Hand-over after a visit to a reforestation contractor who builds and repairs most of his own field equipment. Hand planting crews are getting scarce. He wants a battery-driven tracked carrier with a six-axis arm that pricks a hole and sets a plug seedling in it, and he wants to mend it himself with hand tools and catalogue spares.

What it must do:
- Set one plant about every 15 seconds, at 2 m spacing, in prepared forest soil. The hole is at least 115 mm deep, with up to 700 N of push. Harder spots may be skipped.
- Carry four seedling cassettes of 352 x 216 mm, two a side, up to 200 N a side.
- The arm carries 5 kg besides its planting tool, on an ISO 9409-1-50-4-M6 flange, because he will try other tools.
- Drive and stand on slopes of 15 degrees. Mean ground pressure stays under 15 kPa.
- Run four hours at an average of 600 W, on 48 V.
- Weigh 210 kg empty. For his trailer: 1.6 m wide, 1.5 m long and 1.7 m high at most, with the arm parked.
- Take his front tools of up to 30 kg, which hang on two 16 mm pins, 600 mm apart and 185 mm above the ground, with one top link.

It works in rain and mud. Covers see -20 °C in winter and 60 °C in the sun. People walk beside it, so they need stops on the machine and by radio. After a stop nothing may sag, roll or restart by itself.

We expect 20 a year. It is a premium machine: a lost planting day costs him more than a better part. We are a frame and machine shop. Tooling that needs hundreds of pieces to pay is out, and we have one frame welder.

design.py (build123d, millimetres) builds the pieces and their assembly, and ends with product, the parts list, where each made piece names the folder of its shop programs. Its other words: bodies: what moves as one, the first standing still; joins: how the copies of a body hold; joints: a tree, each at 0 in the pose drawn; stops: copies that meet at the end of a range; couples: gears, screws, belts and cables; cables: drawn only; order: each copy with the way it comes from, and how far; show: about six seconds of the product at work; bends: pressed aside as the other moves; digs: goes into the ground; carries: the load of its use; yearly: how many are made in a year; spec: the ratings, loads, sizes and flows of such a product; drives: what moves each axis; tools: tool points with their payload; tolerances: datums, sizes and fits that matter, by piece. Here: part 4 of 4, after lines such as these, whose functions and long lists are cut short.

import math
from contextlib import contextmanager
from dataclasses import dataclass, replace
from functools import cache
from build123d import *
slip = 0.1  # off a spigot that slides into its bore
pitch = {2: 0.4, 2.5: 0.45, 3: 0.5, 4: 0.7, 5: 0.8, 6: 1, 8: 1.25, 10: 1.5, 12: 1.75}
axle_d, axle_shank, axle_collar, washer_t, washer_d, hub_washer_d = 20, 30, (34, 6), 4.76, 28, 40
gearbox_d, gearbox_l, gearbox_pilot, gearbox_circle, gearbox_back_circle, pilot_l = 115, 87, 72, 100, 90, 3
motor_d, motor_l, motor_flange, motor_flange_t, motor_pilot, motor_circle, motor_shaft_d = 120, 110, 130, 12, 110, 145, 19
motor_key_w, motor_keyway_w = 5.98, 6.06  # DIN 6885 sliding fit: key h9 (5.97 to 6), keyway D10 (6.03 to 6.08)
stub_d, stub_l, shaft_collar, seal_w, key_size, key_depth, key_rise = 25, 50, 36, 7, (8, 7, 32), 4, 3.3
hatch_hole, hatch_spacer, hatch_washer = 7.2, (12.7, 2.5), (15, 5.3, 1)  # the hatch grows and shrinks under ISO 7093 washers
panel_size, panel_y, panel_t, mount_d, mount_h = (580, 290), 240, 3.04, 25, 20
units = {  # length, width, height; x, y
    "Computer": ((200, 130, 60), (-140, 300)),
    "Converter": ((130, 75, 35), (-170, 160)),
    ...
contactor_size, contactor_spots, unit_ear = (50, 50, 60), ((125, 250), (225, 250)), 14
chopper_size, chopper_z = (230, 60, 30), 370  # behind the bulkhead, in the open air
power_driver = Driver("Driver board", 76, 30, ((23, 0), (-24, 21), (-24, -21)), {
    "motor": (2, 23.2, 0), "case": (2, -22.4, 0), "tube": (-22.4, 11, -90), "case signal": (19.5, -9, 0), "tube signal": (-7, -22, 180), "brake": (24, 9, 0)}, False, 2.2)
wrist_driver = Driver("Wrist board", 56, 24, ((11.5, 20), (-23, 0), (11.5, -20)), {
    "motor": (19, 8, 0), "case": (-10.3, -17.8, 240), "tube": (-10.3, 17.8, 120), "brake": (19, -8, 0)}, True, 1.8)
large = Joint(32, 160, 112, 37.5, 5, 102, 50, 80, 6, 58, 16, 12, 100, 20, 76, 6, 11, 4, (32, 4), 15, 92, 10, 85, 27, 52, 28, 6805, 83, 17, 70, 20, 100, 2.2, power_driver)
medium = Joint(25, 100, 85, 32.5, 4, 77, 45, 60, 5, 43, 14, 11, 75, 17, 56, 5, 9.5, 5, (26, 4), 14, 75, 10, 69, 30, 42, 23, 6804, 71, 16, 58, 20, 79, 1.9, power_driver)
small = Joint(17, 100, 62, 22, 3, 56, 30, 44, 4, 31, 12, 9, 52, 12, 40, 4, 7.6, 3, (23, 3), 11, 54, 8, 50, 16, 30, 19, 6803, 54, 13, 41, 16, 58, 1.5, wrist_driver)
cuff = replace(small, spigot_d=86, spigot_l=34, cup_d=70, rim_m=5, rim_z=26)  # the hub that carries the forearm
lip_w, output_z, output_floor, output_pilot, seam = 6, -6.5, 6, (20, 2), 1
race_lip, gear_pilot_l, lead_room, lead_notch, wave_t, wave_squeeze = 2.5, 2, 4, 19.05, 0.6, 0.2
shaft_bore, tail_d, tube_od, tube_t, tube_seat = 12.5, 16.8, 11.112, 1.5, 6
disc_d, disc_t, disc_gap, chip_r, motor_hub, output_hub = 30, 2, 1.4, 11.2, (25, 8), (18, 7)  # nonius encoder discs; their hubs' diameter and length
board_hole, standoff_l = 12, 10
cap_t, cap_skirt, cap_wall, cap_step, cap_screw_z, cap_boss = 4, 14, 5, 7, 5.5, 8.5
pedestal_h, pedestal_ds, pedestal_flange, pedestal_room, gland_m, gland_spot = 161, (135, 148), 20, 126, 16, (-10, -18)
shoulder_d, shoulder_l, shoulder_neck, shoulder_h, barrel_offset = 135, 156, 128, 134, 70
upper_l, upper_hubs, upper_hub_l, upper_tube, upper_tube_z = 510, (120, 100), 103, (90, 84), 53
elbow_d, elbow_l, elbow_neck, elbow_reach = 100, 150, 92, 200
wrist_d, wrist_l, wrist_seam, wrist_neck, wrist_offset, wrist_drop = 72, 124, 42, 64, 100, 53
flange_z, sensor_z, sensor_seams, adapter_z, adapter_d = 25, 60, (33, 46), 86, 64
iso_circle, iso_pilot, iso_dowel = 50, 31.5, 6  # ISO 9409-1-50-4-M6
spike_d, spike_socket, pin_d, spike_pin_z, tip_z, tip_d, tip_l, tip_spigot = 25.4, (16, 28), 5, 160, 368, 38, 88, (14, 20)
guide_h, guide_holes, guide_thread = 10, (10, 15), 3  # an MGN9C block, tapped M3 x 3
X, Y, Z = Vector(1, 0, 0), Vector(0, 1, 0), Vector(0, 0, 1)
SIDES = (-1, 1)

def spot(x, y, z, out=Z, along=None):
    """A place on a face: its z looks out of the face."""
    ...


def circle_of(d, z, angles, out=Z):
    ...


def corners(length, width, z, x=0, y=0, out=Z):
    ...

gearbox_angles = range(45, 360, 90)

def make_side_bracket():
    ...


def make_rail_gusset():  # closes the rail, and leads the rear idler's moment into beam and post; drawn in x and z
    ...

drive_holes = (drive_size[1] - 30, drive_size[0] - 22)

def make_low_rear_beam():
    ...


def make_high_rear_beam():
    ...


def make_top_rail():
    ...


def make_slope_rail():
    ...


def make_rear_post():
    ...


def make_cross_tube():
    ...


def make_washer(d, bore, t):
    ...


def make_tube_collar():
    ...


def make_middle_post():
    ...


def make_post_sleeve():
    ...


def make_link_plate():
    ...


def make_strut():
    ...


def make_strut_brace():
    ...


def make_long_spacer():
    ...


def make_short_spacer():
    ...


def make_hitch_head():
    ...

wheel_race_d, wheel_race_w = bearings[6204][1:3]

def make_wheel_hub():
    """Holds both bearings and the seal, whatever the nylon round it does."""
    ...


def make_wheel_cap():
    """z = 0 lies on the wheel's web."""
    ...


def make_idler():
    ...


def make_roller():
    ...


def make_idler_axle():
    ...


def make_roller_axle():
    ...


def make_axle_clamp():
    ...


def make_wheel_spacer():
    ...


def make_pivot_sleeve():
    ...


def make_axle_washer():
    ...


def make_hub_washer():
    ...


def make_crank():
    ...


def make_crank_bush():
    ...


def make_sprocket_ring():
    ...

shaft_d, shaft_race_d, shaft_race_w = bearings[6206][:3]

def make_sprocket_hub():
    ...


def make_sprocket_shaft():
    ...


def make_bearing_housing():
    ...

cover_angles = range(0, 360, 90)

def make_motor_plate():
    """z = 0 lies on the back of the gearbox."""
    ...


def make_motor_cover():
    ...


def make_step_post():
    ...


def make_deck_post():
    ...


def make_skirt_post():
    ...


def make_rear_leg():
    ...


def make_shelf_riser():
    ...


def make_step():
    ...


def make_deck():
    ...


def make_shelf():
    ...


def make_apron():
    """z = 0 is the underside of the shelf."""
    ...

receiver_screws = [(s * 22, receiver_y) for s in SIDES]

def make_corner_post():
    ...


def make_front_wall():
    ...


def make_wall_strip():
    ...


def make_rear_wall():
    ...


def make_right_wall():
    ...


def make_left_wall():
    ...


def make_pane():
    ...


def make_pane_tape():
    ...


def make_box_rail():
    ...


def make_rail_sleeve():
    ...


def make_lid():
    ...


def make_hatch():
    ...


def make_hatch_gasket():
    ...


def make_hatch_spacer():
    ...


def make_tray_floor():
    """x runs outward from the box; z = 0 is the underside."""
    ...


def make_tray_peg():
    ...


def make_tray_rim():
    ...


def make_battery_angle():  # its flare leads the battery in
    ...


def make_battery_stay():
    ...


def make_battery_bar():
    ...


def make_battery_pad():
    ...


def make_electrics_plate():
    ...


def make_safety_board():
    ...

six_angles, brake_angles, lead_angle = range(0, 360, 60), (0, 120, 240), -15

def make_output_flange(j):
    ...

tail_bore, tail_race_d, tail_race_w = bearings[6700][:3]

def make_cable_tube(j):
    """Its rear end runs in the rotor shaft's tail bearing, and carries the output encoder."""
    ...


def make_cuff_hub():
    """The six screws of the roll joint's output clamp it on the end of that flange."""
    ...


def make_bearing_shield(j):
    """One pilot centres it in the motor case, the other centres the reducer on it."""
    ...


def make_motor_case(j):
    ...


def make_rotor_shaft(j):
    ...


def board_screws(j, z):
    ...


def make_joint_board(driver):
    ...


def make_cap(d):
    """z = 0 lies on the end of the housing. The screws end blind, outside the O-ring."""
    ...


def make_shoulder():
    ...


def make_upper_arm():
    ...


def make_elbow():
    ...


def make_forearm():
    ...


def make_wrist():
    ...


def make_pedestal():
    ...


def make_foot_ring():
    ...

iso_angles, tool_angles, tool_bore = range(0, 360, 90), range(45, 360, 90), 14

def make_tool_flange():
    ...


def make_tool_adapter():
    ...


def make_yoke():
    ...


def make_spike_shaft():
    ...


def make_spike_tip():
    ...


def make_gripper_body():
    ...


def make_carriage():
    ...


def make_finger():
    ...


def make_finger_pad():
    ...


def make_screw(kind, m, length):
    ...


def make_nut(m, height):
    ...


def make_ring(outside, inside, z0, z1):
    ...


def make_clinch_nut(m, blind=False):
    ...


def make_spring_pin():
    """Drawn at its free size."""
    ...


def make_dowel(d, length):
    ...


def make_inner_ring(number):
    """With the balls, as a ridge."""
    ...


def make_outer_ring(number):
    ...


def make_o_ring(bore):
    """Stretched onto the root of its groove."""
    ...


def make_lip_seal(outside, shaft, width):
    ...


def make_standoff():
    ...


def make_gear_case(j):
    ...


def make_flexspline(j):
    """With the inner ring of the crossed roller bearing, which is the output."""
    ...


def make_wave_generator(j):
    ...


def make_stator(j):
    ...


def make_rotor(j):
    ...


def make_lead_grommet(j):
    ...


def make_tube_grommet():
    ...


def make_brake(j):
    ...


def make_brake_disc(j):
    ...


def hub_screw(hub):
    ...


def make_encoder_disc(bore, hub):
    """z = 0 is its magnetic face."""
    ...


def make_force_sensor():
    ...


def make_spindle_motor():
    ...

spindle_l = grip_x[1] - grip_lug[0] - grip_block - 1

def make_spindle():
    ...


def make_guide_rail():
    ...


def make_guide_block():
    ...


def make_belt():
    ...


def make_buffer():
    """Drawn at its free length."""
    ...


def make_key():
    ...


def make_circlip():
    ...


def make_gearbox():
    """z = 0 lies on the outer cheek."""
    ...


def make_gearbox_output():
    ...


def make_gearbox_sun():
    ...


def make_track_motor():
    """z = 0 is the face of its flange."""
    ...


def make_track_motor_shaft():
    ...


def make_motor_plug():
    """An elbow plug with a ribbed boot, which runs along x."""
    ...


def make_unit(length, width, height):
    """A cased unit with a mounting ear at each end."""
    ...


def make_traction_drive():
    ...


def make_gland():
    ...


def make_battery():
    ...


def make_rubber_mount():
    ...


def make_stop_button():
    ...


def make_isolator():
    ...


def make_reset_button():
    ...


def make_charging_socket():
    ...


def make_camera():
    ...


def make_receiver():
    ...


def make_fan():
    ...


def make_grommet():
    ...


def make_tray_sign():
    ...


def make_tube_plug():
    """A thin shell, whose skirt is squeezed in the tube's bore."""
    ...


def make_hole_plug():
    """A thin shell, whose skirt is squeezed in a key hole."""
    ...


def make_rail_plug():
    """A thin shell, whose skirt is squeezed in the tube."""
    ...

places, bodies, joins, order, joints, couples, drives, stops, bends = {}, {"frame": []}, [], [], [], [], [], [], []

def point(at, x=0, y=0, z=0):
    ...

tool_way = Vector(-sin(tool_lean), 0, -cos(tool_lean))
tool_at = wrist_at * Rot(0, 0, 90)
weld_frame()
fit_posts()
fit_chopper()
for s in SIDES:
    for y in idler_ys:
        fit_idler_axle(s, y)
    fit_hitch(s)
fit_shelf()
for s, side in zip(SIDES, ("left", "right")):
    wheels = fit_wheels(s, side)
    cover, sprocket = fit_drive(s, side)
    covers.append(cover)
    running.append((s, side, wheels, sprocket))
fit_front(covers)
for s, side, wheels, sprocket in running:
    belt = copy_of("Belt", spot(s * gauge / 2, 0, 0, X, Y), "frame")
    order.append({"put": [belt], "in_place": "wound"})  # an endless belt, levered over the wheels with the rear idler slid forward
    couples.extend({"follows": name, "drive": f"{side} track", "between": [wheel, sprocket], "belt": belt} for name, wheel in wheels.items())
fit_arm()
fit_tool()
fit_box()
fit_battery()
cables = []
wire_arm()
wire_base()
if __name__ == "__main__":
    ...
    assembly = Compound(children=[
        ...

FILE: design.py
        *[at * make_tube_collar() for at in places["Tube collar"]],  # Tube collar
        *[at * make_cross_tube() for at in places["Cross tube"]],  # Cross tube
        *[at * make_low_rear_beam() for at in places["Low rear beam"]],  # Low rear beam
        *[at * make_rear_post() for at in places["Rear post"]],  # Rear post
        *[at * make_rail_gusset() for at in places["Rail gusset"]],  # Rail gusset
        *[at * make_high_rear_beam() for at in places["High rear beam"]],  # High rear beam
        *[at * make_top_rail() for at in places["Top rail"]],  # Top rail
        *[at * make_slope_rail() for at in places["Slope rail"]],  # Slope rail
        *[at * make_side_bracket() for at in places["Side bracket"]],  # Side bracket
        *[at * make_step_post() for at in places["Step post"]],  # Step post
        *[at * make_skirt_post() for at in places["Skirt post"]],  # Skirt post
        *[at * make_deck_post() for at in places["Deck post"]],  # Deck post
        *[at * make_rear_leg() for at in places["Rear leg"]],  # Rear leg
        *[at * make_idler_axle() for at in places["Idler axle"]],  # Idler axle
        *[at * make_axle_clamp() for at in places["Axle clamp"]],  # Axle clamp
        *[at * make_axle_washer() for at in places["Axle washer"]],  # Axle washer
        *[at * make_hitch_head() for at in places["Hitch head"]],  # Hitch head
        *[at * make_link_plate() for at in places["Link plate"]],  # Link plate
        *[at * make_long_spacer() for at in places["Long spacer"]],  # Long spacer
        *[at * make_short_spacer() for at in places["Short spacer"]],  # Short spacer
        *[at * make_strut() for at in places["Strut"]],  # Strut
        *[at * make_strut_brace() for at in places["Strut brace"]],  # Strut brace
        *[at * make_tube_plug() for at in places["Tube plug"]],  # Tube plug
        *[at * make_step() for at in places["Step"]],  # Step
        *[at * make_shelf_riser() for at in places["Shelf riser"]],  # Shelf riser
        *[at * make_shelf() for at in places["Shelf"]],  # Shelf
        *[at * make_gland() for at in places["Gland"]],  # Gland
        *[at * make_apron() for at in places["Apron"]],  # Apron
        *[at * make_clinch_nut(5) for at in places["Clinch nut M5"]],  # Clinch nut M5
        *[at * make_idler() for at in places["Idler"]],  # Idler
        *[at * make_wheel_hub() for at in places["Wheel hub"]],  # Wheel hub
        *[at * make_lip_seal(wheel_race_d, axle_shank, seal_w) for at in places["Wheel seal"]],  # Wheel seal
        *[at * make_inner_ring(6204) for at in places["Bearing 6204 inner ring"]],  # Bearing 6204 inner ring
        *[at * make_outer_ring(6204) for at in places["Bearing 6204 outer ring"]],  # Bearing 6204 outer ring

        *[at * make_wheel_spacer() for at in places["Wheel spacer"]],  # Wheel spacer
        *[at * make_wheel_cap() for at in places["Wheel cap"]],  # Wheel cap
        *[at * make_nut(12, 6) for at in places["Jam nut M12"]],  # Jam nut M12
        *[at * make_crank() for at in places["Crank"]],  # Crank
        *[at * make_crank_bush() for at in places["Crank bush"]],  # Crank bush
        *[at * make_pivot_sleeve() for at in places["Pivot sleeve"]],  # Pivot sleeve
        *[at * make_buffer() for at in places["Buffer"]],  # Buffer
        *[at * make_roller_axle() for at in places["Roller axle"]],  # Roller axle
        *[at * make_roller() for at in places["Roller"]],  # Roller
        *[at * make_gearbox() for at in places["Gearbox"]],  # Gearbox
        *[at * make_gearbox_output() for at in places["Gearbox output"]],  # Gearbox output
        *[at * make_gearbox_sun() for at in places["Gearbox sun"]],  # Gearbox sun
        *[at * make_motor_plate() for at in places["Motor plate"]],  # Motor plate
        *[at * make_track_motor() for at in places["Track motor"]],  # Track motor
        *[at * make_track_motor_shaft() for at in places["Track motor shaft"]],  # Track motor shaft
        *[at * make_motor_cover() for at in places["Motor cover"]],  # Motor cover
        *[at * make_bearing_housing() for at in places["Bearing housing"]],  # Bearing housing
        *[at * make_inner_ring(6206) for at in places["Bearing 6206 inner ring"]],  # Bearing 6206 inner ring
        *[at * make_outer_ring(6206) for at in places["Bearing 6206 outer ring"]],  # Bearing 6206 outer ring
        *[at * make_sprocket_shaft() for at in places["Sprocket shaft"]],  # Sprocket shaft
        *[at * make_lip_seal(shaft_race_d, shaft_collar, seal_w) for at in places["Sprocket seal"]],  # Sprocket seal
        *[at * make_circlip() for at in places["Circlip"]],  # Circlip
        *[at * make_key() for at in places["Key"]],  # Key
        *[at * make_sprocket_hub() for at in places["Sprocket hub"]],  # Sprocket hub
        *[at * make_sprocket_ring() for at in places["Sprocket ring"]],  # Sprocket ring
        *[at * make_hub_washer() for at in places["Hub washer"]],  # Hub washer
        *[at * make_traction_drive() for at in places["Traction drive"]],  # Traction drive
        *[at * make_unit(*chopper_size) for at in places["Brake chopper"]],  # Brake chopper
        *[at * make_middle_post() for at in places["Middle post"]],  # Middle post
        *[at * make_post_sleeve() for at in places["Post sleeve"]],  # Post sleeve
        *[at * make_grommet() for at in places["Grommet"]],  # Grommet
        *[at * make_motor_plug() for at in places["Motor plug"]],  # Motor plug
        *[at * make_camera() for at in places["Camera"]],  # Camera
        *[at * make_nut(20, 10) for at in places["Jam nut M20"]],  # Jam nut M20
        *[at * make_belt() for at in places["Belt"]],  # Belt
        *[at * make_foot_ring() for at in places["Foot ring"]],  # Foot ring
        *[at * make_pedestal() for at in places["Pedestal"]],  # Pedestal
        *[at * make_motor_case(large) for at in places["Motor case 32"]],  # Motor case 32
        *[at * make_lead_grommet(large) for at in places["Lead grommet 32"]],  # Lead grommet 32
        *[at * make_stator(large) for at in places["Stator 32"]],  # Stator 32
        *[at * make_ring(large.race_d - 0.3, large.race_d - 4, 0, wave_t + wave_squeeze) for at in places["Wave washer 32"]],  # Wave washer 32
        *[at * make_rotor_shaft(large) for at in places["Rotor shaft 32"]],  # Rotor shaft 32
        *[at * make_rotor(large) for at in places["Rotor 32"]],  # Rotor 32
        *[at * make_inner_ring(6805) for at in places["Bearing 6805 inner ring"]],  # Bearing 6805 inner ring
        *[at * make_outer_ring(6805) for at in places["Bearing 6805 outer ring"]],  # Bearing 6805 outer ring
        *[at * make_inner_ring(6700) for at in places["Bearing 6700 inner ring"]],  # Bearing 6700 inner ring
        *[at * make_outer_ring(6700) for at in places["Bearing 6700 outer ring"]],  # Bearing 6700 outer ring
        *[at * make_bearing_shield(large) for at in places["Bearing shield 32"]],  # Bearing shield 32
        *[at * make_lip_seal(large.seal[0], large.journal, large.seal[1]) for at in places["Rotor seal 32"]],  # Rotor seal 32
        *[at * make_gear_case(large) for at in places["Gear case 32"]],  # Gear case 32
        *[at * make_flexspline(large) for at in places["Flexspline 32"]],  # Flexspline 32
        *[at * make_wave_generator(large) for at in places["Wave generator 32"]],  # Wave generator 32
        *[at * make_brake(large) for at in places["Brake 32"]],  # Brake 32
        *[at * make_brake_disc(large) for at in places["Brake disc 32"]],  # Brake disc 32
        *[at * make_encoder_disc(tail_d, motor_hub) for at in places["Motor encoder ring"]],  # Motor encoder ring
        *[at * make_standoff() for at in places["Standoff"]],  # Standoff
        *[at * make_joint_board(power_driver) for at in places["Driver board"]],  # Driver board
        *[at * make_joint_board(wrist_driver) for at in places["Wrist board"]],  # Wrist board
        *[at * make_output_flange(large) for at in places["Output flange 32"]],  # Output flange 32
        *[at * make_cable_tube(large) for at in places["Cable tube 32"]],  # Cable tube 32
        *[at * make_tube_grommet() for at in places["Tube grommet"]],  # Tube grommet
        *[at * make_encoder_disc(tail_bore, output_hub) for at in places["Output encoder ring"]],  # Output encoder ring
        *[at * make_lip_seal(large.gear_d, large.spigot_d - slip, lip_w) for at in places["Joint seal 32"]],  # Joint seal 32
        *[at * make_o_ring(large.spigot_d) for at in places["O-ring 97"]],  # O-ring 97
        *[at * make_shoulder() for at in places["Shoulder"]],  # Shoulder
        *[at * make_cap(shoulder_d) for at in places["Shoulder cap"]],  # Shoulder cap
        *[at * make_o_ring(shoulder_d - cap_step) for at in places["O-ring 125"]],  # O-ring 125
        *[at * make_upper_arm() for at in places["Upper arm"]],  # Upper arm
        *[at * make_elbow() for at in places["Elbow"]],  # Elbow
        *[at * make_motor_case(medium) for at in places["Motor case 25"]],  # Motor case 25
        *[at * make_lead_grommet(medium) for at in places["Lead grommet 25"]],  # Lead grommet 25
        *[at * make_stator(medium) for at in places["Stator 25"]],  # Stator 25
        *[at * make_ring(medium.race_d - 0.3, medium.race_d - 4, 0, wave_t + wave_squeeze) for at in places["Wave washer 25"]],  # Wave washer 25
        *[at * make_rotor_shaft(medium) for at in places["Rotor shaft 25"]],  # Rotor shaft 25
        *[at * make_rotor(medium) for at in places["Rotor 25"]],  # Rotor 25
        *[at * make_inner_ring(6804) for at in places["Bearing 6804 inner ring"]],  # Bearing 6804 inner ring
        *[at * make_outer_ring(6804) for at in places["Bearing 6804 outer ring"]],  # Bearing 6804 outer ring
        *[at * make_bearing_shield(medium) for at in places["Bearing shield 25"]],  # Bearing shield 25
        *[at * make_lip_seal(medium.seal[0], medium.journal, medium.seal[1]) for at in places["Rotor seal 25"]],  # Rotor seal 25
        *[at * make_gear_case(medium) for at in places["Gear case 25"]],  # Gear case 25
        *[at * make_flexspline(medium) for at in places["Flexspline 25"]],  # Flexspline 25
        *[at * make_wave_generator(medium) for at in places["Wave generator 25"]],  # Wave generator 25
        *[at * make_brake(medium) for at in places["Brake 25"]],  # Brake 25
        *[at * make_brake_disc(medium) for at in places["Brake disc 25"]],  # Brake disc 25
        *[at * make_output_flange(medium) for at in places["Output flange 25"]],  # Output flange 25
        *[at * make_cable_tube(medium) for at in places["Cable tube 25"]],  # Cable tube 25
        *[at * make_lip_seal(medium.gear_d, medium.spigot_d - slip, lip_w) for at in places["Joint seal 25"]],  # Joint seal 25
        *[at * make_o_ring(medium.spigot_d) for at in places["O-ring 72"]],  # O-ring 72
        *[at * make_motor_case(small) for at in places["Motor case 17"]],  # Motor case 17
        *[at * make_lead_grommet(small) for at in places["Lead grommet 17"]],  # Lead grommet 17
        *[at * make_stator(small) for at in places["Stator 17"]],  # Stator 17
        *[at * make_ring(small.race_d - 0.3, small.race_d - 4, 0, wave_t + wave_squeeze) for at in places["Wave washer 17"]],  # Wave washer 17
        *[at * make_rotor_shaft(small) for at in places["Rotor shaft 17"]],  # Rotor shaft 17
        *[at * make_rotor(small) for at in places["Rotor 17"]],  # Rotor 17
        *[at * make_inner_ring(6803) for at in places["Bearing 6803 inner ring"]],  # Bearing 6803 inner ring
        *[at * make_outer_ring(6803) for at in places["Bearing 6803 outer ring"]],  # Bearing 6803 outer ring
        *[at * make_bearing_shield(small) for at in places["Bearing shield 17"]],  # Bearing shield 17
        *[at * make_lip_seal(small.seal[0], small.journal, small.seal[1]) for at in places["Rotor seal 17"]],  # Rotor seal 17
        *[at * make_gear_case(small) for at in places["Gear case 17"]],  # Gear case 17
        *[at * make_flexspline(small) for at in places["Flexspline 17"]],  # Flexspline 17
        *[at * make_wave_generator(small) for at in places["Wave generator 17"]],  # Wave generator 17
        *[at * make_brake(small) for at in places["Brake 17"]],  # Brake 17
        *[at * make_brake_disc(small) for at in places["Brake disc 17"]],  # Brake disc 17
        *[at * make_output_flange(small) for at in places["Output flange 17"]],  # Output flange 17
        *[at * make_cable_tube(small) for at in places["Cable tube 17"]],  # Cable tube 17
        *[at * make_lip_seal(small.gear_d, small.spigot_d - slip, lip_w) for at in places["Joint seal 17"]],  # Joint seal 17
        *[at * make_o_ring(small.spigot_d) for at in places["O-ring 49"]],  # O-ring 49
        *[at * make_cap(elbow_d) for at in places["Elbow cap"]],  # Elbow cap
        *[at * make_o_ring(elbow_d - cap_step) for at in places["O-ring 90"]],  # O-ring 90
        *[at * make_cap(upper_hubs[0]) for at in places["Lower hub cap"]],  # Lower hub cap
        *[at * make_o_ring(upper_hubs[0] - cap_step) for at in places["O-ring 110"]],  # O-ring 110
        *[at * make_cap(elbow_d) for at in places["Upper hub cap"]],  # Upper hub cap
        *[at * make_cuff_hub() for at in places["Cuff hub"]],  # Cuff hub
        *[at * make_forearm() for at in places["Forearm"]],  # Forearm
        *[at * make_o_ring(cuff.spigot_d) for at in places["O-ring 83"]],  # O-ring 83
        *[at * make_cap(wrist_d) for at in places["Forearm cap"]],  # Forearm cap
        *[at * make_o_ring(wrist_d - cap_step) for at in places["O-ring 62"]],  # O-ring 62
        *[at * make_wrist() for at in places["Wrist"]],  # Wrist
        *[at * make_cap(wrist_d) for at in places["Wrist cap"]],  # Wrist cap
        *[at * make_tool_flange() for at in places["Tool flange"]],  # Tool flange
        *[at * make_force_sensor() for at in places["Force sensor"]],  # Force sensor
        *[at * make_tool_adapter() for at in places["Tool adapter"]],  # Tool adapter
        *[at * make_yoke() for at in places["Yoke"]],  # Yoke
        *[at * make_spike_shaft() for at in places["Spike shaft"]],  # Spike shaft
        *[at * make_spike_tip() for at in places["Spike tip"]],  # Spike tip
        *[at * make_spring_pin() for at in places["Spring pin"]],  # Spring pin
        *[at * make_gripper_body() for at in places["Gripper body"]],  # Gripper body
        *[at * make_guide_rail() for at in places["Guide rail"]],  # Guide rail
        *[at * make_guide_block() for at in places["Guide block"]],  # Guide block
        *[at * make_carriage() for at in places["Carriage"]],  # Carriage
        *[at * make_spindle_motor() for at in places["Spindle motor"]],  # Spindle motor
        *[at * make_spindle() for at in places["Spindle"]],  # Spindle
        *[at * make_finger() for at in places["Fixed finger"]],  # Fixed finger
        *[at * make_finger_pad() for at in places["Finger pad"]],  # Finger pad
        *[at * make_finger() for at in places["Moving finger"]],  # Moving finger
        *[at * make_deck() for at in places["Deck"]],  # Deck
        *[at * make_corner_post() for at in places["Corner post"]],  # Corner post
        *[at * make_battery_stay() for at in places["Battery stay"]],  # Battery stay
        *[at * make_rubber_mount() for at in places["Rubber mount"]],  # Rubber mount
        *[at * make_battery_angle() for at in places["Battery angle"]],  # Battery angle
        *[at * make_nut(gland_m, 5) for at in places["Gland nut"]],  # Gland nut
        *[at * make_electrics_plate() for at in places["Electrics plate"]],  # Electrics plate
        *[at * make_clinch_nut(4) for at in places["Clinch nut M4"]],  # Clinch nut M4
        *[at * make_unit(*units["Computer"][0]) for at in places["Computer"]],  # Computer
        *[at * make_unit(*units["Converter"][0]) for at in places["Converter"]],  # Converter
        *[at * make_unit(*units["Fuse block"][0]) for at in places["Fuse block"]],  # Fuse block
        *[at * make_unit(*units["Radio stop"][0]) for at in places["Radio stop"]],  # Radio stop
        *[at * make_unit(*units["Inrush limiter"][0]) for at in places["Inrush limiter"]],  # Inrush limiter
        *[at * make_unit(*units["Tilt sensor"][0]) for at in places["Tilt sensor"]],  # Tilt sensor
        *[at * make_unit(*units["Safety relay"][0]) for at in places["Safety relay"]],  # Safety relay
        *[at * make_unit(*contactor_size) for at in places["Contactor"]],  # Contactor
        *[at * make_safety_board() for at in places["Safety board"]],  # Safety board
        *[at * make_left_wall() for at in places["Left wall"]],  # Left wall
        *[at * make_pane_tape() for at in places["Pane tape"]],  # Pane tape
        *[at * make_pane() for at in places["Pane"]],  # Pane
        *[at * make_fan() for at in places["Fan"]],  # Fan
        *[at * make_right_wall() for at in places["Right wall"]],  # Right wall
        *[at * make_front_wall() for at in places["Front wall"]],  # Front wall
        *[at * make_wall_strip() for at in places["Wall strip"]],  # Wall strip
        *[at * make_rear_wall() for at in places["Rear wall"]],  # Rear wall
        *[at * make_stop_button() for at in places["Stop button"]],  # Stop button
        *[at * make_isolator() for at in places["Isolator"]],  # Isolator
        *[at * make_reset_button() for at in places["Reset button"]],  # Reset button
        *[at * make_charging_socket() for at in places["Charging socket"]],  # Charging socket
        *[at * make_nut(22, 5) for at in places["Panel nut"]],  # Panel nut
        *[at * make_box_rail() for at in places["Box rail"]],  # Box rail
        *[at * make_rail_sleeve() for at in places["Rail sleeve"]],  # Rail sleeve
        *[at * make_rail_plug() for at in places["Rail plug"]],  # Rail plug
        *[at * make_hole_plug() for at in places["Hole plug"]],  # Hole plug
        *[at * make_lid() for at in places["Lid"]],  # Lid
        *[at * make_clinch_nut(5, True) for at in places["Blind clinch nut"]],  # Blind clinch nut
        *[at * make_receiver() for at in places["Satellite receiver"]],  # Satellite receiver
        *[at * make_hatch_gasket() for at in places["Hatch gasket"]],  # Hatch gasket
        *[at * make_tray_floor() for at in places["Tray floor"]],  # Tray floor
        *[at * make_tray_rim() for at in places["Tray rim"]],  # Tray rim
        *[at * make_tray_peg() for at in places["Tray peg"]],  # Tray peg
        *[at * make_tray_sign() for at in places["Tray sign"]],  # Tray sign
        *[at * make_battery() for at in places["Battery"]],  # Battery
        *[at * make_battery_bar() for at in places["Battery bar"]],  # Battery bar
        *[at * make_battery_pad() for at in places["Battery pad"]],  # Battery pad
        *[at * make_hatch() for at in places["Hatch"]],  # Hatch
        *[at * make_hatch_spacer() for at in places["Hatch spacer"]],  # Hatch spacer
        *[at * make_washer(*hatch_washer) for at in places["Wide washer M5"]],  # Wide washer M5
        *[at * make_screw("Bolt", 8, 30) for at in places["Bolt M8x30"]],  # Bolt M8x30
        *[at * make_screw("Bolt", 8, 50) for at in places["Bolt M8x50"]],  # Bolt M8x50
        *[at * make_screw("Bolt", 8, 65) for at in places["Bolt M8x65"]],  # Bolt M8x65
        *[at * make_screw("Bolt", 10, 25) for at in places["Bolt M10x25"]],  # Bolt M10x25
        *[at * make_screw("Bolt", 10, 50) for at in places["Bolt M10x50"]],  # Bolt M10x50
        *[at * make_screw("Bolt", 12, 25) for at in places["Bolt M12x25"]],  # Bolt M12x25
        *[at * make_screw("Bolt", 12, 55) for at in places["Bolt M12x55"]],  # Bolt M12x55
        *[at * make_screw("Bolt", 12, 80) for at in places["Bolt M12x80"]],  # Bolt M12x80
        *[at * make_screw("Bolt", 12, 100) for at in places["Bolt M12x100"]],  # Bolt M12x100
        *[at * make_screw("Bolt", 12, 110) for at in places["Bolt M12x110"]],  # Bolt M12x110
        *[at * make_screw("Button screw", 4, 10) for at in places["Button screw M4x10"]],  # Button screw M4x10
        *[at * make_screw("Button screw", 4, 35) for at in places["Button screw M4x35"]],  # Button screw M4x35
        *[at * make_screw("Button screw", 5, 20) for at in places["Button screw M5x20"]],  # Button screw M5x20
        *[at * make_screw("Button screw", 5, 40) for at in places["Button screw M5x40"]],  # Button screw M5x40
        *[at * make_screw("Button screw", 8, 16) for at in places["Button screw M8x16"]],  # Button screw M8x16
        *[at * make_screw("Cap screw", 2.5, 6) for at in places["Cap screw M2.5x6"]],  # Cap screw M2.5x6
        *[at * make_screw("Cap screw", 3, 8) for at in places["Cap screw M3x8"]],  # Cap screw M3x8
        *[at * make_screw("Cap screw", 3, 16) for at in places["Cap screw M3x16"]],  # Cap screw M3x16
        *[at * make_screw("Cap screw", 3, 20) for at in places["Cap screw M3x20"]],  # Cap screw M3x20
        *[at * make_screw("Cap screw", 3, 30) for at in places["Cap screw M3x30"]],  # Cap screw M3x30
        *[at * make_screw("Cap screw", 4, 8) for at in places["Cap screw M4x8"]],  # Cap screw M4x8
        *[at * make_screw("Cap screw", 4, 10) for at in places["Cap screw M4x10"]],  # Cap screw M4x10
        *[at * make_screw("Cap screw", 4, 12) for at in places["Cap screw M4x12"]],  # Cap screw M4x12
        *[at * make_screw("Cap screw", 4, 16) for at in places["Cap screw M4x16"]],  # Cap screw M4x16
        *[at * make_screw("Cap screw", 4, 30) for at in places["Cap screw M4x30"]],  # Cap screw M4x30
        *[at * make_screw("Cap screw", 4, 45) for at in places["Cap screw M4x45"]],  # Cap screw M4x45
        *[at * make_screw("Cap screw", 4, 60) for at in places["Cap screw M4x60"]],  # Cap screw M4x60
        *[at * make_screw("Cap screw", 5, 14) for at in places["Cap screw M5x14"]],  # Cap screw M5x14
        *[at * make_screw("Cap screw", 5, 20) for at in places["Cap screw M5x20"]],  # Cap screw M5x20
        *[at * make_screw("Cap screw", 5, 50) for at in places["Cap screw M5x50"]],  # Cap screw M5x50
        *[at * make_screw("Cap screw", 5, 65) for at in places["Cap screw M5x65"]],  # Cap screw M5x65
        *[at * make_screw("Cap screw", 6, 10) for at in places["Cap screw M6x10"]],  # Cap screw M6x10
        *[at * make_screw("Cap screw", 6, 16) for at in places["Cap screw M6x16"]],  # Cap screw M6x16
        *[at * make_screw("Cap screw", 6, 30) for at in places["Cap screw M6x30"]],  # Cap screw M6x30
        *[at * make_screw("Cap screw", 8, 12) for at in places["Cap screw M8x12"]],  # Cap screw M8x12
        *[at * make_screw("Cap screw", 8, 16) for at in places["Cap screw M8x16"]],  # Cap screw M8x16
        *[at * make_screw("Cap screw", 8, 25) for at in places["Cap screw M8x25"]],  # Cap screw M8x25
        *[at * make_screw("Cap screw", 8, 35) for at in places["Cap screw M8x35"]],  # Cap screw M8x35
        *[at * make_dowel(3, 8) for at in places["Dowel 3x8"]],  # Dowel 3x8
        *[at * make_dowel(6, 12) for at in places["Dowel 6x12"]],  # Dowel 6x12
        *[at * make_dowel(6, 32) for at in places["Dowel 6x32"]],  # Dowel 6x32
        *[at * make_nut(4, 5) for at in places["Lock nut M4"]],  # Lock nut M4
        *[at * make_nut(5, 6.2) for at in places["Lock nut M5"]],  # Lock nut M5
        *[at * make_nut(6, 7) for at in places["Lock nut M6"]],  # Lock nut M6
        *[at * make_nut(8, 9.2) for at in places["Lock nut M8"]],  # Lock nut M8
        *[at * make_nut(10, 11.4) for at in places["Lock nut M10"]],  # Lock nut M10
        *[at * make_nut(12, 14.4) for at in places["Lock nut M12"]],  # Lock nut M12
        *[at * make_screw("Set screw", 3, 4) for at in places["Set screw M3x4"]],  # Set screw M3x4
        *[at * make_screw("Set screw", 4, 6) for at in places["Set screw M4x6"]],  # Set screw M4x6
        *[at * make_screw("Sunk screw", 3, 8) for at in places["Sunk screw M3x8"]],  # Sunk screw M3x8
        *[at * make_screw("Sunk screw", 4, 10) for at in places["Sunk screw M4x10"]],  # Sunk screw M4x10
        *[at * make_screw("Sunk screw", 4, 12) for at in places["Sunk screw M4x12"]],  # Sunk screw M4x12
        *[at * make_screw("Sunk screw", 4, 16) for at in places["Sunk screw M4x16"]],  # Sunk screw M4x16
        *[at * make_screw("Sunk screw", 4, 20) for at in places["Sunk screw M4x20"]],  # Sunk screw M4x20
        *[at * make_screw("Sunk screw", 5, 16) for at in places["Sunk screw M5x16"]],  # Sunk screw M5x16
        *[at * make_screw("Sunk screw", 5, 20) for at in places["Sunk screw M5x20"]],  # Sunk screw M5x20
        *[at * make_screw("Sunk screw", 6, 20) for at in places["Sunk screw M6x20"]],  # Sunk screw M6x20
        *[at * make_screw("Sunk screw", 6, 25) for at in places["Sunk screw M6x25"]],  # Sunk screw M6x25
        *[at * make_screw("Sunk screw", 8, 25) for at in places["Sunk screw M8x25"]],  # Sunk screw M8x25
        *[at * make_screw("Sunk screw", 8, 45) for at in places["Sunk screw M8x45"]],  # Sunk screw M8x45
    ])


# ---------------------------------------------------------------- The product

steel, strong_steel, shaft_steel = "mild steel S235", "structural steel S355", "alloy steel 42CrMo4"
alloy, sheet, profile, casting, acetal = "aluminium 6061-T6", "aluminium 5052-H32", "aluminium 6063-T6", "aluminium A356", "acetal (POM)"
red, white, cream, blue, teal, yellow, orange = "#a8161c paint", "#ecebe6 paint", "#eadfd0 paint", "#a6d0e4 paint", "#2f5a6a paint", "#d9a030 paint", "#e8804a paint"
charcoal, grey, black, tan, spike_blue = "#3a3a3a paint", "#7c7a78 paint", "#1a1a1a paint", "#d2b082 paint", "#74b0d8 paint"
zinc, bare, rubber, black_plastic = "zinc steel", "aluminium", "black rubber", "#1c1c1c plastic"


def made(folder, material, finish, **more):
    return {"folder": folder, "material": material, "finish": finish, **more}


def bought(what, finish=None, grams=None, **more):
    return {"bought": what, **({"finish": finish, "grams": grams} if finish else {}), **more}


def inside(spots, m, depth, fine=None):
    return [{"male": False, "d": m, "pitch": fine or pitch[m], "from": point(s), "to": point(s, z=-depth)} for s in spots]


def outside(m, z0, z1, fine=None):
    return [{"male": True, "d": m, "pitch": fine or pitch[m], "from": [0, 0, z0], "to": [0, 0, z1]}]


product = {
    "name": "Tracked tree-planting robot with six-axis arm",
    "yearly": 20,
    "pieces": {
        "Front beam": made("front_beam", steel, red),
        "Inner cheek": made("inner_cheek", strong_steel, red),
        "Second beam": made("second_beam", steel, red),
        "Bulkhead": made("bulkhead", steel, red),
        "Post pad": made("post_pad", steel, red),
        "Link socket": made("link_socket", steel, red),
        "Outer cheek": made("outer_cheek", strong_steel, red),
        "Rail": made("rail", steel, red),
        "Axle plate": made("axle_plate", strong_steel, red),
        "Tension block": made("tension_block", steel, red),
        "Front pad": made("front_pad", strong_steel, red),
        "Rear pad": made("rear_pad", strong_steel, red),
        "Hanger": made("hanger", steel, red),
        "Tube collar": made("tube_collar", steel, red),
        "Cross tube": made("cross_tube", steel, red),
        "Low rear beam": made("low_rear_beam", steel, red),
        "Rear post": made("rear_post", steel, red),
        "Rail gusset": made("rail_gusset", steel, red),
        "High rear beam": made("high_rear_beam", steel, red),
        "Top rail": made("top_rail", steel, red),
        "Slope rail": made("slope_rail", steel, red),
        "Side bracket": made("side_bracket", steel, red),
        "Step post": made("step_post", alloy, teal),
        "Skirt post": made("skirt_post", alloy, teal),
        "Deck post": made("deck_post", alloy, teal),
        "Rear leg": made("rear_leg", alloy, yellow),
        "Idler axle": made("idler_axle", shaft_steel, zinc),
        "Axle clamp": made("axle_clamp", strong_steel, zinc),
        "Axle washer": made("axle_washer", steel, zinc),
        "Hitch head": made("hitch_head", alloy, cream),
        "Link plate": made("link_plate", steel, red),
        "Long spacer": made("long_spacer", steel, zinc),
        "Short spacer": made("short_spacer", steel, zinc),
        "Strut": made("strut", steel, red),
        "Strut brace": made("strut_brace", steel, red),
        "Tube plug": bought("tube plug for 1-5/8 inch tube", "#b8b8b8 plastic", 5, material="HDPE", flexible=True),
        "Step": made("step", sheet, blue),
        "Shelf riser": made("shelf_riser", alloy, bare),
        "Shelf": made("shelf", alloy, blue),
        "Gland": bought("GLAND M16"),
        "Apron": made("apron", sheet, blue),
        "Clinch nut M5": bought("CLINCH M5"),
        "Idler": made("idler", "PA6", black_plastic),
        "Wheel hub": made("wheel_hub", alloy, bare),
        "Wheel seal": bought("shaft seal 30x47x7 NBR with dust lip", rubber, 10, material="rubber NBR"),
        "Bearing 6204 inner ring": bought("ball bearing 6204-2RS", "steel", 40),
        "Bearing 6204 outer ring": bought("ball bearing 6204-2RS", "steel", 66),
        "Wheel spacer": made("wheel_spacer", alloy, bare),
        "Wheel cap": made("wheel_cap", alloy, black),
        "Jam nut M12": bought("ISO4035 M12"),
        "Crank": made("crank", alloy, black),
        "Crank bush": made("crank_bush", acetal, black_plastic),
        "Pivot sleeve": made("pivot_sleeve", shaft_steel, zinc),
        "Buffer": bought("microcellular polyurethane spring 40x70 with M8 stud", rubber, 65, material="foam", threads=outside(8, 0, -12)),
        "Roller axle": made("roller_axle", shaft_steel, zinc),
        "Roller": made("roller", "PA6", black_plastic),
        "Gearbox": bought("planetary gearbox 115 mm, 25:1, hollow keyed output", bare, 3300, threads=inside(circle_of(gearbox_circle, 0, gearbox_angles) + circle_of(gearbox_back_circle, -gearbox_l, cover_angles, -Z), 8, 20)),
        "Gearbox output": bought("planetary gearbox 115 mm, 25:1, hollow keyed output", "steel", 480),
        "Gearbox sun": bought("planetary gearbox 115 mm, 25:1, hollow keyed output", "steel", 300),
        "Motor plate": made("motor_plate", alloy, bare),
        "Track motor": bought("servo motor 48 V 750 W 3000 rpm, 2.4 N m, with 4 N m brake and encoder", black, 3900),
        "Track motor shaft": bought("servo motor 48 V 750 W 3000 rpm, 2.4 N m, with 4 N m brake and encoder", "steel", 210),
        "Motor cover": made("motor_cover", "aluminium 1050-H14", white),
        "Bearing housing": made("bearing_housing", alloy, red),
        "Bearing 6206 inner ring": bought("ball bearing 6206-2RS", "steel", 70),
        "Bearing 6206 outer ring": bought("ball bearing 6206-2RS", "steel", 130),
        "Sprocket shaft": made("sprocket_shaft", shaft_steel, zinc),
        "Sprocket seal": bought("shaft seal 36x62x7 NBR", rubber, 18, material="rubber NBR"),
        "Circlip": bought("circlip DIN 471 30x1.5", "blackened steel", 3, material="spring steel", flexible=True),
        "Key": bought("parallel key DIN 6885 A 8x7x32", "steel", 13),
        "Sprocket hub": made("sprocket_hub", alloy, black),
        "Sprocket ring": made("sprocket_ring", "wear steel 450 HB", black),
        "Hub washer": made("hub_washer", steel, zinc),
        "Traction drive": bought("sealed servo drive 48 V 20 A, 55 A peak, with two-channel safe torque off and safe brake output, CAN", black, 750, threads=inside(corners(*drive_holes, 0, out=-Z), 4, 8)),
        "Brake chopper": bought("sealed brake chopper 56 V with resistor 3.3 ohm, 300 W, 950 W peak", bare, 750),
        "Middle post": made("middle_post", steel, red),
        "Post sleeve": made("post_sleeve", steel, zinc),
        "Grommet": bought("rubber grommet for an 18 mm hole", rubber, 2, material="rubber EPDM"),
        "Motor plug": bought("elbow plug with ribbed boot, 30 A", rubber, 70, material="rubber EPDM"),
        "Camera": bought("sealed barrel camera M20x1.5, 24 V 3 W", black, 110, threads=outside(20, -40, -68, 1.5)),
        "Jam nut M20": bought("ISO4035 M20x1.5"),
        "Belt": bought("rubber track belt 130 x 40 pitch, corded", rubber, 7200, material="rubber NR"),
        "Foot ring": made("foot_ring", alloy, cream),
        "Pedestal": made("pedestal", alloy, charcoal),
        "Motor case 32": made("motor_case_32", alloy, bare),
        "Lead grommet 32": bought("silicone grommet for a hole of 10 mm", rubber, 0.1, material="silicone rubber"),
        "Stator 32": bought("frameless motor 85 x 15, 450 W, 1.6 N m, 10 A, 48 V", "copper", 300),
        "Wave washer 32": bought("wave washer for a 37 mm bearing", "blackened steel", 0.9, material="spring steel", flexible=True),
        "Rotor shaft 32": made("rotor_shaft_32", shaft_steel, "blackened steel"),
        "Rotor 32": bought("frameless motor 85 x 15, 450 W, 1.6 N m, 10 A, 48 V", "steel", 110),
        "Bearing 6805 inner ring": bought("BEARING 6805"),
        "Bearing 6805 outer ring": bought("BEARING 6805"),
        "Bearing 6700 inner ring": bought("ball bearing 6700-2RS", "steel", 0.8),
        "Bearing 6700 outer ring": bought("ball bearing 6700-2RS", "steel", 1.1),
        "Bearing shield 32": made("bearing_shield_32", alloy, bare),
        "Rotor seal 32": bought("shaft seal 25x32x4 NBR", rubber, 1.5, material="rubber NBR"),
        "Gear case 32": bought("strain wave reducer size 32, 160:1, hollow, with crossed roller bearing", "steel", 1320),
        "Flexspline 32": bought("strain wave reducer size 32, 160:1, hollow, with crossed roller bearing", "steel", 840, threads=inside(circle_of(large.out_circle, output_z, six_angles), large.out_m, large.out_screw_l - output_floor + 2)),
        "Wave generator 32": bought("strain wave reducer size 32, 160:1, hollow, with crossed roller bearing", "steel", 240),
        "Brake 32": bought("spring-applied brake 83 mm, 3.2 N m, 10 W, 48 V", "blackened steel", 480, threads=inside(board_screws(large, large.brake_back), 2.5, 5)),
        "Brake disc 32": bought("spring-applied brake 83 mm, 3.2 N m, 10 W, 48 V", "steel", 50),
        "Motor encoder ring": bought("nonius magnetic encoder disc 30 mm, 32 pole pairs, on a hub of 25 mm", black_plastic, 12, threads=inside(hub_screw(motor_hub), 3, (motor_hub[0] - tail_d) / 2)),
        "Standoff": bought("hex standoff M2.5x10, male and female", "brass", 1, threads=inside([spot(0, 0, standoff_l)], 2.5, 6) + outside(2.5, 0, -3)),
        "Driver board": made("driver_board", "FR4", "green"),
        "Wrist board": made("wrist_board", "FR4", "green"),
        "Output flange 32": made("output_flange_32", alloy, bare),
        "Cable tube 32": made("cable_tube_32", "stainless steel 304", "stainless steel"),
        "Tube grommet": bought("silicone grommet for a tube of 8 mm bore", rubber, 0.2, material="silicone rubber"),
        "Output encoder ring": bought("nonius magnetic encoder disc 30 mm, 32 pole pairs, on a hub of 18 mm", black_plastic, 11, threads=inside(hub_screw(output_hub), 3, (output_hub[0] - tail_bore) / 2)),
        "Joint seal 32": bought("shaft seal 100x112x6 NBR", rubber, 16, material="rubber NBR"),
        "O-ring 97": bought("ORING 97x1.5"),
        "Shoulder": made("shoulder", casting, charcoal),
        "Shoulder cap": made("shoulder_cap", alloy, grey),
        "O-ring 125": bought("ORING 125x1.5"),
        "Upper arm": made("upper_arm", casting, cream),
        "Elbow": made("elbow", casting, charcoal),
        "Motor case 25": made("motor_case_25", alloy, bare),
        "Lead grommet 25": bought("silicone grommet for a hole of 9 mm", rubber, 0.1, material="silicone rubber"),
        "Stator 25": bought("frameless motor 69 x 18, 275 W, 1.25 N m, 7 A, 48 V", "copper", 270),
        "Wave washer 25": bought("wave washer for a 32 mm bearing", "blackened steel", 0.8, material="spring steel", flexible=True),
        "Rotor shaft 25": made("rotor_shaft_25", shaft_steel, "blackened steel"),
        "Rotor 25": bought("frameless motor 69 x 18, 275 W, 1.25 N m, 7 A, 48 V", "steel", 80),
        "Bearing 6804 inner ring": bought("BEARING 6804"),
        "Bearing 6804 outer ring": bought("BEARING 6804"),
        "Bearing shield 25": made("bearing_shield_25", alloy, bare),
        "Rotor seal 25": bought("shaft seal 20x26x4 NBR", rubber, 1.5, material="rubber NBR"),
        "Gear case 25": bought("strain wave reducer size 25, 100:1, hollow, with crossed roller bearing", "steel", 660),
        "Flexspline 25": bought("strain wave reducer size 25, 100:1, hollow, with crossed roller bearing", "steel", 420, threads=inside(circle_of(medium.out_circle, output_z, six_angles), medium.out_m, medium.out_screw_l - output_floor + 2)),
        "Wave generator 25": bought("strain wave reducer size 25, 100:1, hollow, with crossed roller bearing", "steel", 120),
        "Brake 25": bought("spring-applied brake 71 mm, 1.5 N m, 8 W, 48 V", "blackened steel", 320, threads=inside(board_screws(medium, medium.brake_back), 2.5, 5)),
        "Brake disc 25": bought("spring-applied brake 71 mm, 1.5 N m, 8 W, 48 V", "steel", 35),
        "Output flange 25": made("output_flange_25", alloy, bare),
        "Cable tube 25": made("cable_tube_25", "stainless steel 304", "stainless steel"),
        "Joint seal 25": bought("shaft seal 75x85x6 NBR", rubber, 10, material="rubber NBR"),
        "O-ring 72": bought("ORING 72x1.5"),
        "Motor case 17": made("motor_case_17", alloy, bare),
        "Lead grommet 17": bought("silicone grommet for a hole of 8 mm", rubber, 0.1, material="silicone rubber"),
        "Stator 17": bought("frameless motor 50 x 8, 155 W, 0.3 N m, 4.8 A, 48 V", "copper", 65),
        "Wave washer 17": bought("wave washer for a 26 mm bearing", "blackened steel", 0.6, material="spring steel", flexible=True),
        "Rotor shaft 17": made("rotor_shaft_17", shaft_steel, "blackened steel"),
        "Rotor 17": bought("frameless motor 50 x 8, 155 W, 0.3 N m, 4.8 A, 48 V", "steel", 22),
        "Bearing 6803 inner ring": bought("BEARING 6803"),
        "Bearing 6803 outer ring": bought("BEARING 6803"),
        "Bearing shield 17": made("bearing_shield_17", alloy, bare),
        "Rotor seal 17": bought("shaft seal 17x23x3 NBR", rubber, 1.5, material="rubber NBR"),
        "Gear case 17": bought("strain wave reducer size 17, 100:1, hollow, with crossed roller bearing", "steel", 253),
        "Flexspline 17": bought("strain wave reducer size 17, 100:1, hollow, with crossed roller bearing", "steel", 161, threads=inside(circle_of(small.out_circle, output_z, six_angles), small.out_m, small.out_screw_l - output_floor + 2)),
        "Wave generator 17": bought("strain wave reducer size 17, 100:1, hollow, with crossed roller bearing", "steel", 46),
        "Brake 17": bought("spring-applied brake 54 mm, 0.5 N m, 5 W, 48 V", "blackened steel", 130, threads=inside(board_screws(small, small.brake_back), 2.5, 5)),
        "Brake disc 17": bought("spring-applied brake 54 mm, 0.5 N m, 5 W, 48 V", "steel", 12),
        "Output flange 17": made("output_flange_17", alloy, bare),
        "Cable tube 17": made("cable_tube_17", "stainless steel 304", "stainless steel"),
        "Joint seal 17": bought("shaft seal 52x62x6 NBR", rubber, 7, material="rubber NBR"),
        "O-ring 49": bought("ORING 49x1.5"),
        "Elbow cap": made("elbow_cap", alloy, grey),
        "O-ring 90": bought("ORING 90x1.5"),
        "Lower hub cap": made("lower_hub_cap", alloy, cream),
        "O-ring 110": bought("ORING 110x1.5"),
        "Upper hub cap": made("elbow_cap", alloy, cream),
        "Cuff hub": made("cuff_hub", alloy, bare),
        "Forearm": made("forearm", casting, cream),
        "O-ring 83": bought("ORING 83x1.5"),
        "Forearm cap": made("wrist_cap", alloy, cream),
        "O-ring 62": bought("ORING 62x1.5"),
        "Wrist": made("wrist", casting, charcoal),
        "Wrist cap": made("wrist_cap", alloy, charcoal),
        "Tool flange": made("tool_flange", alloy, tan),
        "Force sensor": bought("six-axis force and torque sensor 1200 N 60 N m, ISO 9409-1-50-4-M6, 48 V 2 W, CAN", tan, 240, threads=inside(circle_of(iso_circle, sensor_z, tool_angles), 6, 13)),
        "Tool adapter": made("tool_adapter", alloy, black),
        "Yoke": made("yoke", alloy, black),
        "Spike shaft": made("spike_shaft", alloy, spike_blue),
        "Spike tip": made("spike_tip", "steel C45", spike_blue),
        "Spring pin": bought("slotted spring pin ISO 13337 5x24", "stainless steel", 1.3, material="spring steel", flexible=True),
        "Gripper body": made("gripper_body", alloy, yellow),
        "Guide rail": bought("miniature ball guide MGN9C", "steel", 36),
        "Guide block": bought("miniature ball guide MGN9C", "steel", 16, threads=inside(corners(*guide_holes, guide_h), 3, guide_thread)),
        "Carriage": made("carriage", acetal, "#4f78b0 plastic"),
        "Spindle motor": bought("servo motor 16 mm with M6x1 spindle, 48 V 8 W, encoder and driver", "steel", 55),
        "Spindle": bought("servo motor 16 mm with M6x1 spindle, 48 V 8 W, encoder and driver", "steel", 25, threads=outside(6, spindle_l, 0)),
        "Fixed finger": made("finger", "PA12", "#62c232 plastic"),
        "Finger pad": made("finger_pad", "rubber EPDM", rubber),
        "Moving finger": made("finger", "PA12", "#d8343c plastic"),
        "Deck": made("deck", sheet, blue),
        "Corner post": made("corner_post", alloy, bare),
        "Battery stay": made("battery_stay", alloy, bare),
        "Rubber mount": bought("rubber mount 25x20, M6 both ends", rubber, 25, material="rubber NR", threads=inside([spot(0, 0, mount_h), spot(0, 0, 0, -Z)], 6, 9)),
        "Battery angle": made("battery_angle", sheet, bare),
        "Gland nut": bought("gland lock nut M16x1.5", black_plastic, 2, threads=inside([spot(0, 0, 5)], gland_m, 5, 1.5)),
        "Electrics plate": made("electrics_plate", sheet, bare),
        "Clinch nut M4": bought("CLINCH M4"),
        "Computer": bought("fanless navigation computer 24 V 40 W", bare, 1500),
        "Converter": bought("DC converter 48 V to 24 V 150 W", bare, 450),
        "Fuse block": bought("fuse block 58 V 100 A with return bar, fuses 30, 30, 20, 20, 20 and 5 A, CAN and enable terminals", black_plastic, 250),
        "Radio stop": bought("radio stop receiver 24 V 2 W, two channels", yellow, 150),
        "Inrush limiter": bought("solid-state inrush limiter 60 V 100 A", bare, 140),
        "Tilt sensor": bought("tilt sensor 24 V 1 W, CAN", orange, 40),
        "Safety relay": bought("safety relay 24 V 4 W, category 4, two channels, monitored reset, force-guided contacts, two of them delayed 0.5 s", yellow, 235),
        "Contactor": bought("DC contactor 60 V 100 A with mirror contact, coil 24 V 4 W", black_plastic, 220),
        "Safety board": made("safety_board", "FR4", "green"),
        "Left wall": made("left_wall", sheet, white),
        "Pane tape": bought("double-sided foam glazing tape 12 x 1.1", "#ecebe6 plastic", 13, material="foam"),
        "Pane": made("pane", "acrylic", "clear"),
        "Fan": bought("fan 70 mm 24 V 2 W with filter and guard", black_plastic, 70),
        "Right wall": made("right_wall", sheet, white),
        "Front wall": made("front_wall", sheet, white),
        "Wall strip": made("wall_strip", sheet, white),
        "Rear wall": made("rear_wall", sheet, white),
        "Stop button": bought("emergency stop button 22 mm, two break contacts, 24 V 3 A", "#d01818 plastic", 50, threads=outside(22, 0, -14, 1.5)),
        "Isolator": bought("battery isolator switch 60 V 100 A", "#d01818 plastic", 120, threads=outside(22, 0, -14, 1.5)),
        "Reset button": bought("flush push button 22 mm, one make contact, 24 V 3 A", "#2050b0 plastic", 35, threads=outside(22, 0, -14, 1.5)),
        "Charging socket": bought("charging socket 60 V 20 A with cap", black_plastic, 50, threads=outside(22, 0, -14, 1.5)),
        "Panel nut": bought("panel nut M22x1.5", black_plastic, 3, threads=inside([spot(0, 0, 5)], 22, 5, 1.5)),
        "Box rail": made("box_rail", profile, orange),
        "Rail sleeve": made("rail_sleeve", steel, zinc),
        "Rail plug": bought("square tube plug 1-1/4 inch", "#e8804a plastic", 2, material="HDPE", flexible=True),
        "Hole plug": bought("sealing plug for a 16 mm hole", "#e8804a plastic", 0.5, material="LDPE", flexible=True),
        "Lid": made("lid", sheet, blue),
        "Blind clinch nut": bought("closed-end self-clinching nut M5", zinc, 3, threads=inside([spot(0, 0, -0.9, -Z)], 5, 7.9)),
        "Satellite receiver": bought("satellite receiver with antenna, 24 V 2 W", "#8c8c88 plastic", 130, threads=inside([spot(x, 0, 0, -Z) for x, y in receiver_screws], 4, 8)),
        "Hatch gasket": made("hatch_gasket", "foam", rubber),
        "Tray floor": made("tray_floor", sheet, white),
        "Tray rim": made("tray_rim", sheet, white),
        "Tray peg": made("tray_peg", alloy, white),
        "Tray sign": bought("printed aluminium sign 300 x 50 x 1, self-adhesive: press a stop button before you reach in, reset only when everyone is clear", yellow, 40),
        "Battery": bought("LiFePO4 battery 48 V 60 Ah, 15 cells, in a 4D case with two handles, protection, thermistor and 100 A fuse", "#d9c9a0 paint", 28000),
        "Battery bar": made("battery_bar", sheet, black),
        "Battery pad": made("battery_pad", "foam", rubber),
        "Hatch": made("hatch", "ASA", "#eeeeea plastic"),
        "Hatch spacer": made("hatch_spacer", steel, zinc),
        "Wide washer M5": bought("wide washer ISO 7093 M5", zinc, 1.2),
        "Bolt M8x30": bought("ISO4017 M8x30"),
        "Bolt M8x50": bought("ISO4017 M8x50"),
        "Bolt M8x65": bought("ISO4017 M8x65"),

        "Bolt M10x25": bought("ISO4017 M10x25"),
        "Bolt M10x50": bought("ISO4017 M10x50"),
        "Bolt M12x25": bought("ISO4017 M12x25"),
        "Bolt M12x55": bought("ISO4017 M12x55"),
        "Bolt M12x80": bought("ISO4017 M12x80"),
        "Bolt M12x100": bought("ISO4017 M12x100"),
        "Bolt M12x110": bought("ISO4017 M12x110"),
        "Button screw M4x10": bought("ISO7380 M4x10"),
        "Button screw M4x35": bought("ISO7380 M4x35"),
        "Button screw M5x20": bought("ISO7380 M5x20"),
        "Button screw M5x40": bought("ISO7380 M5x40"),
        "Button screw M8x16": bought("ISO7380 M8x16"),
        "Cap screw M2.5x6": bought("ISO4762 M2.5x6"),
        "Cap screw M3x8": bought("ISO4762 M3x8"),
        "Cap screw M3x16": bought("ISO4762 M3x16"),
        "Cap screw M3x20": bought("ISO4762 M3x20"),
        "Cap screw M3x30": bought("ISO4762 M3x30"),
        "Cap screw M4x8": bought("ISO4762 M4x8"),
        "Cap screw M4x10": bought("ISO4762 M4x10"),
        "Cap screw M4x12": bought("ISO4762 M4x12"),
        "Cap screw M4x16": bought("ISO4762 M4x16"),
        "Cap screw M4x30": bought("ISO4762 M4x30"),
        "Cap screw M4x45": bought("ISO4762 M4x45"),
        "Cap screw M4x60": bought("ISO4762 M4x60"),
        "Cap screw M5x14": bought("ISO4762 M5x14"),
        "Cap screw M5x20": bought("ISO4762 M5x20"),
        "Cap screw M5x50": bought("ISO4762 M5x50"),
        "Cap screw M5x65": bought("ISO4762 M5x65"),
        "Cap screw M6x10": bought("ISO4762 M6x10"),
        "Cap screw M6x16": bought("ISO4762 M6x16"),
        "Cap screw M6x30": bought("ISO4762 M6x30"),
        "Cap screw M8x12": bought("ISO4762 M8x12"),
        "Cap screw M8x16": bought("ISO4762 M8x16"),
        "Cap screw M8x25": bought("ISO4762 M8x25"),
        "Cap screw M8x35": bought("ISO4762 M8x35"),
        "Dowel 3x8": bought("ISO2338 3x8"),
        "Dowel 6x12": bought("ISO2338 6x12"),
        "Dowel 6x32": bought("ISO2338 6x32"),
        "Lock nut M4": bought("ISO10511 M4"),
        "Lock nut M5": bought("ISO7040 M5"),
        "Lock nut M6": bought("ISO7040 M6"),
        "Lock nut M8": bought("ISO7040 M8"),
        "Lock nut M10": bought("ISO7040 M10"),
        "Lock nut M12": bought("ISO7040 M12"),
        "Set screw M3x4": bought("ISO4026 M3x4"),
        "Set screw M4x6": bought("ISO4026 M4x6"),
        "Sunk screw M3x8": bought("ISO10642 M3x8"),
        "Sunk screw M4x10": bought("ISO10642 M4x10"),
        "Sunk screw M4x12": bought("ISO10642 M4x12"),
        "Sunk screw M4x16": bought("ISO10642 M4x16"),
        "Sunk screw M4x20": bought("ISO10642 M4x20"),
        "Sunk screw M5x16": bought("ISO10642 M5x16"),
        "Sunk screw M5x20": bought("ISO10642 M5x20"),
        "Sunk screw M6x20": bought("ISO10642 M6x20"),
        "Sunk screw M6x25": bought("ISO10642 M6x25"),
        "Sunk screw M8x25": bought("ISO10642 M8x25"),
        "Sunk screw M8x45": bought("ISO10642 M8x45"),
    },
    "bodies": bodies,
    "joins": joins,
    "joints": joints,
    "stops": stops,
    "couples": couples,
    "bends": bends,
    "drives": drives,
    "tools": [{"on": "Tool flange-1", "at": point(tool_at, z=flange_z), "payload_kg": 5}],  # besides the tool
    # Supply
    # 48 V, 100 A: battery, isolator, fuse block (16 mm2); the charging socket joins it by a 20 A fuse (2 x 2.5 mm2).
    # 48 V switched, 100 A: fuse block, two contactors in series, inrush limiter, back to the fuse block (16 mm2).
    #   Two traction drives: 20 A, 55 A peak each, 30 A fuse, 2 x 4 mm2, CAN and both enable lines. From each, one cable takes the motor's phases and one its brake and encoder.
    #   Brake chopper: 20 A fuse, 2 x 2.5 mm2. It holds this rail under 56 V when the battery (54 V full) is cut off or takes no charge.
    #   Arm: 15 A, 30 A for 2 s, 20 A slow fuse. Plus, minus (1.5 mm2 PTFE) and a sleeve with CAN and enable go from board to board through the hollow joints.
    #     Base, shoulder and elbow: driver boards for 10 A, 16 A peak, with XT30 and MR30 plugs (15 A, 30 A peak); motor leads 3 x 1.5 or 1 mm2.
    #     Beyond the elbow: 0.75 mm2, 7 A, an 8 A fuse on each wrist board, Micro-Fit plugs (8.5 A; eight ways in, six out, so that they cannot be swapped), motor leads 3 x 0.5 mm2; on to the force sensor and the gripper's servo motor.
    #     Each board switches its brake (2 x 0.14 mm2) and reads the two encoder discs. The cores are threaded through a joint first, then given their plug.
    # 24 V, 6 A: converter (5 A fuse, unswitched) to the safety board, which feeds safety relay, computer (1.7 A), radio stop and both fans; each kind of lead has a plug of its own.
    #   The computer feeds and reads camera, satellite receiver and tilt sensor; its CAN pair joins the drives' cables at the fuse block. Downhill it drives 0.35 m/s at most.
    #   One fan blows in and one out. Glands grip the cables that leave the box; cable ties and plug shells aren't drawn
    # Both stop buttons and the radio stop lie in series in each of the safety relay's two channels. On a stop it tells the drives to ramp down;
    #   0.5 s later its contacts drop both contactors and both enable lines, which takes the gate supply from every bridge and closes every brake.
    #   Only the reset button starts it again, and only if the mirror contacts of both contactors are closed.
    "cables": cables,
    "order": order,
    "digs": ["Spike tip-1", "Spike shaft-1", "Spring pin-1"],
    "show": [
        {"move": {"left track": 360, "right track": 360, "shoulder": -17, "elbow": -18, "pitch": -39, "flange": 90, "grip": 24}, "seconds": 0.6},  # drive to the spot
        {"move": {"base": 48}, "seconds": 0.5},
        {"move": {"shoulder": -9, "elbow": -7, "pitch": -58}, "seconds": 0.2},
        {"move": {"grip": -4}, "seconds": 0.6},  # take a seedling from the front cassette
        {"move": {"shoulder": -17, "elbow": -18, "pitch": -39}, "seconds": 0.2},
        {"move": {"base": -90}, "seconds": 1.4},
        {"move": {"shoulder": 62, "elbow": -11, "pitch": -55, "flange": 0}, "seconds": 0.8},
        {"move": {"shoulder": 74, "elbow": -24, "pitch": -54}, "seconds": 0.2},
        {"move": {"shoulder": 89, "elbow": -44, "pitch": -49, "flange": -90}, "seconds": 0.6},  # twist the spike 130 into the ground, 400 ahead of the shoulder
        {"move": {"shoulder": 74, "elbow": -24, "pitch": -54, "flange": 0}, "seconds": 0.5},
        {"move": {"shoulder": 62, "elbow": -11, "pitch": -55}, "seconds": 0.2},
        {"move": {"base": -70, "shoulder": 86, "elbow": -34, "roll": 47, "pitch": -121, "flange": 102}, "seconds": 0.6},
        {"move": {"shoulder": 104, "elbow": -63, "roll": 49, "pitch": -113, "flange": 93}, "seconds": 0.3},  # lower the seedling into the hole
        {"move": {"grip": 24}, "seconds": 0.6},
    ],
    "tolerances": {  # the flanks of the motor's key and of its keyway
        "Track motor shaft": {"features": [{"at": [motor_shaft_d / 2 + 1.5, s * motor_key_w / 2, 22], "place": 0.03} for s in SIDES]},
        "Gearbox sun": {"features": [{"at": [motor_shaft_d / 2 + 1.5, s * motor_keyway_w / 2, -76], "place": 0.03} for s in SIDES]},
    },
    "carries": [{"on": ["Tray floor-1"], "newtons": 200}, {"on": ["Tray floor-2"], "newtons": 200}],
    "spec": {
        "grams": 210000,
        "volts": 48, "watts": 600, "run_hours": 4,
        "loads": [{"on": "Spike tip-1", "newtons": 700, "way": list(-tool_way), "at": point(tool_at, z=tip_z + tip_l)}],
    },
}
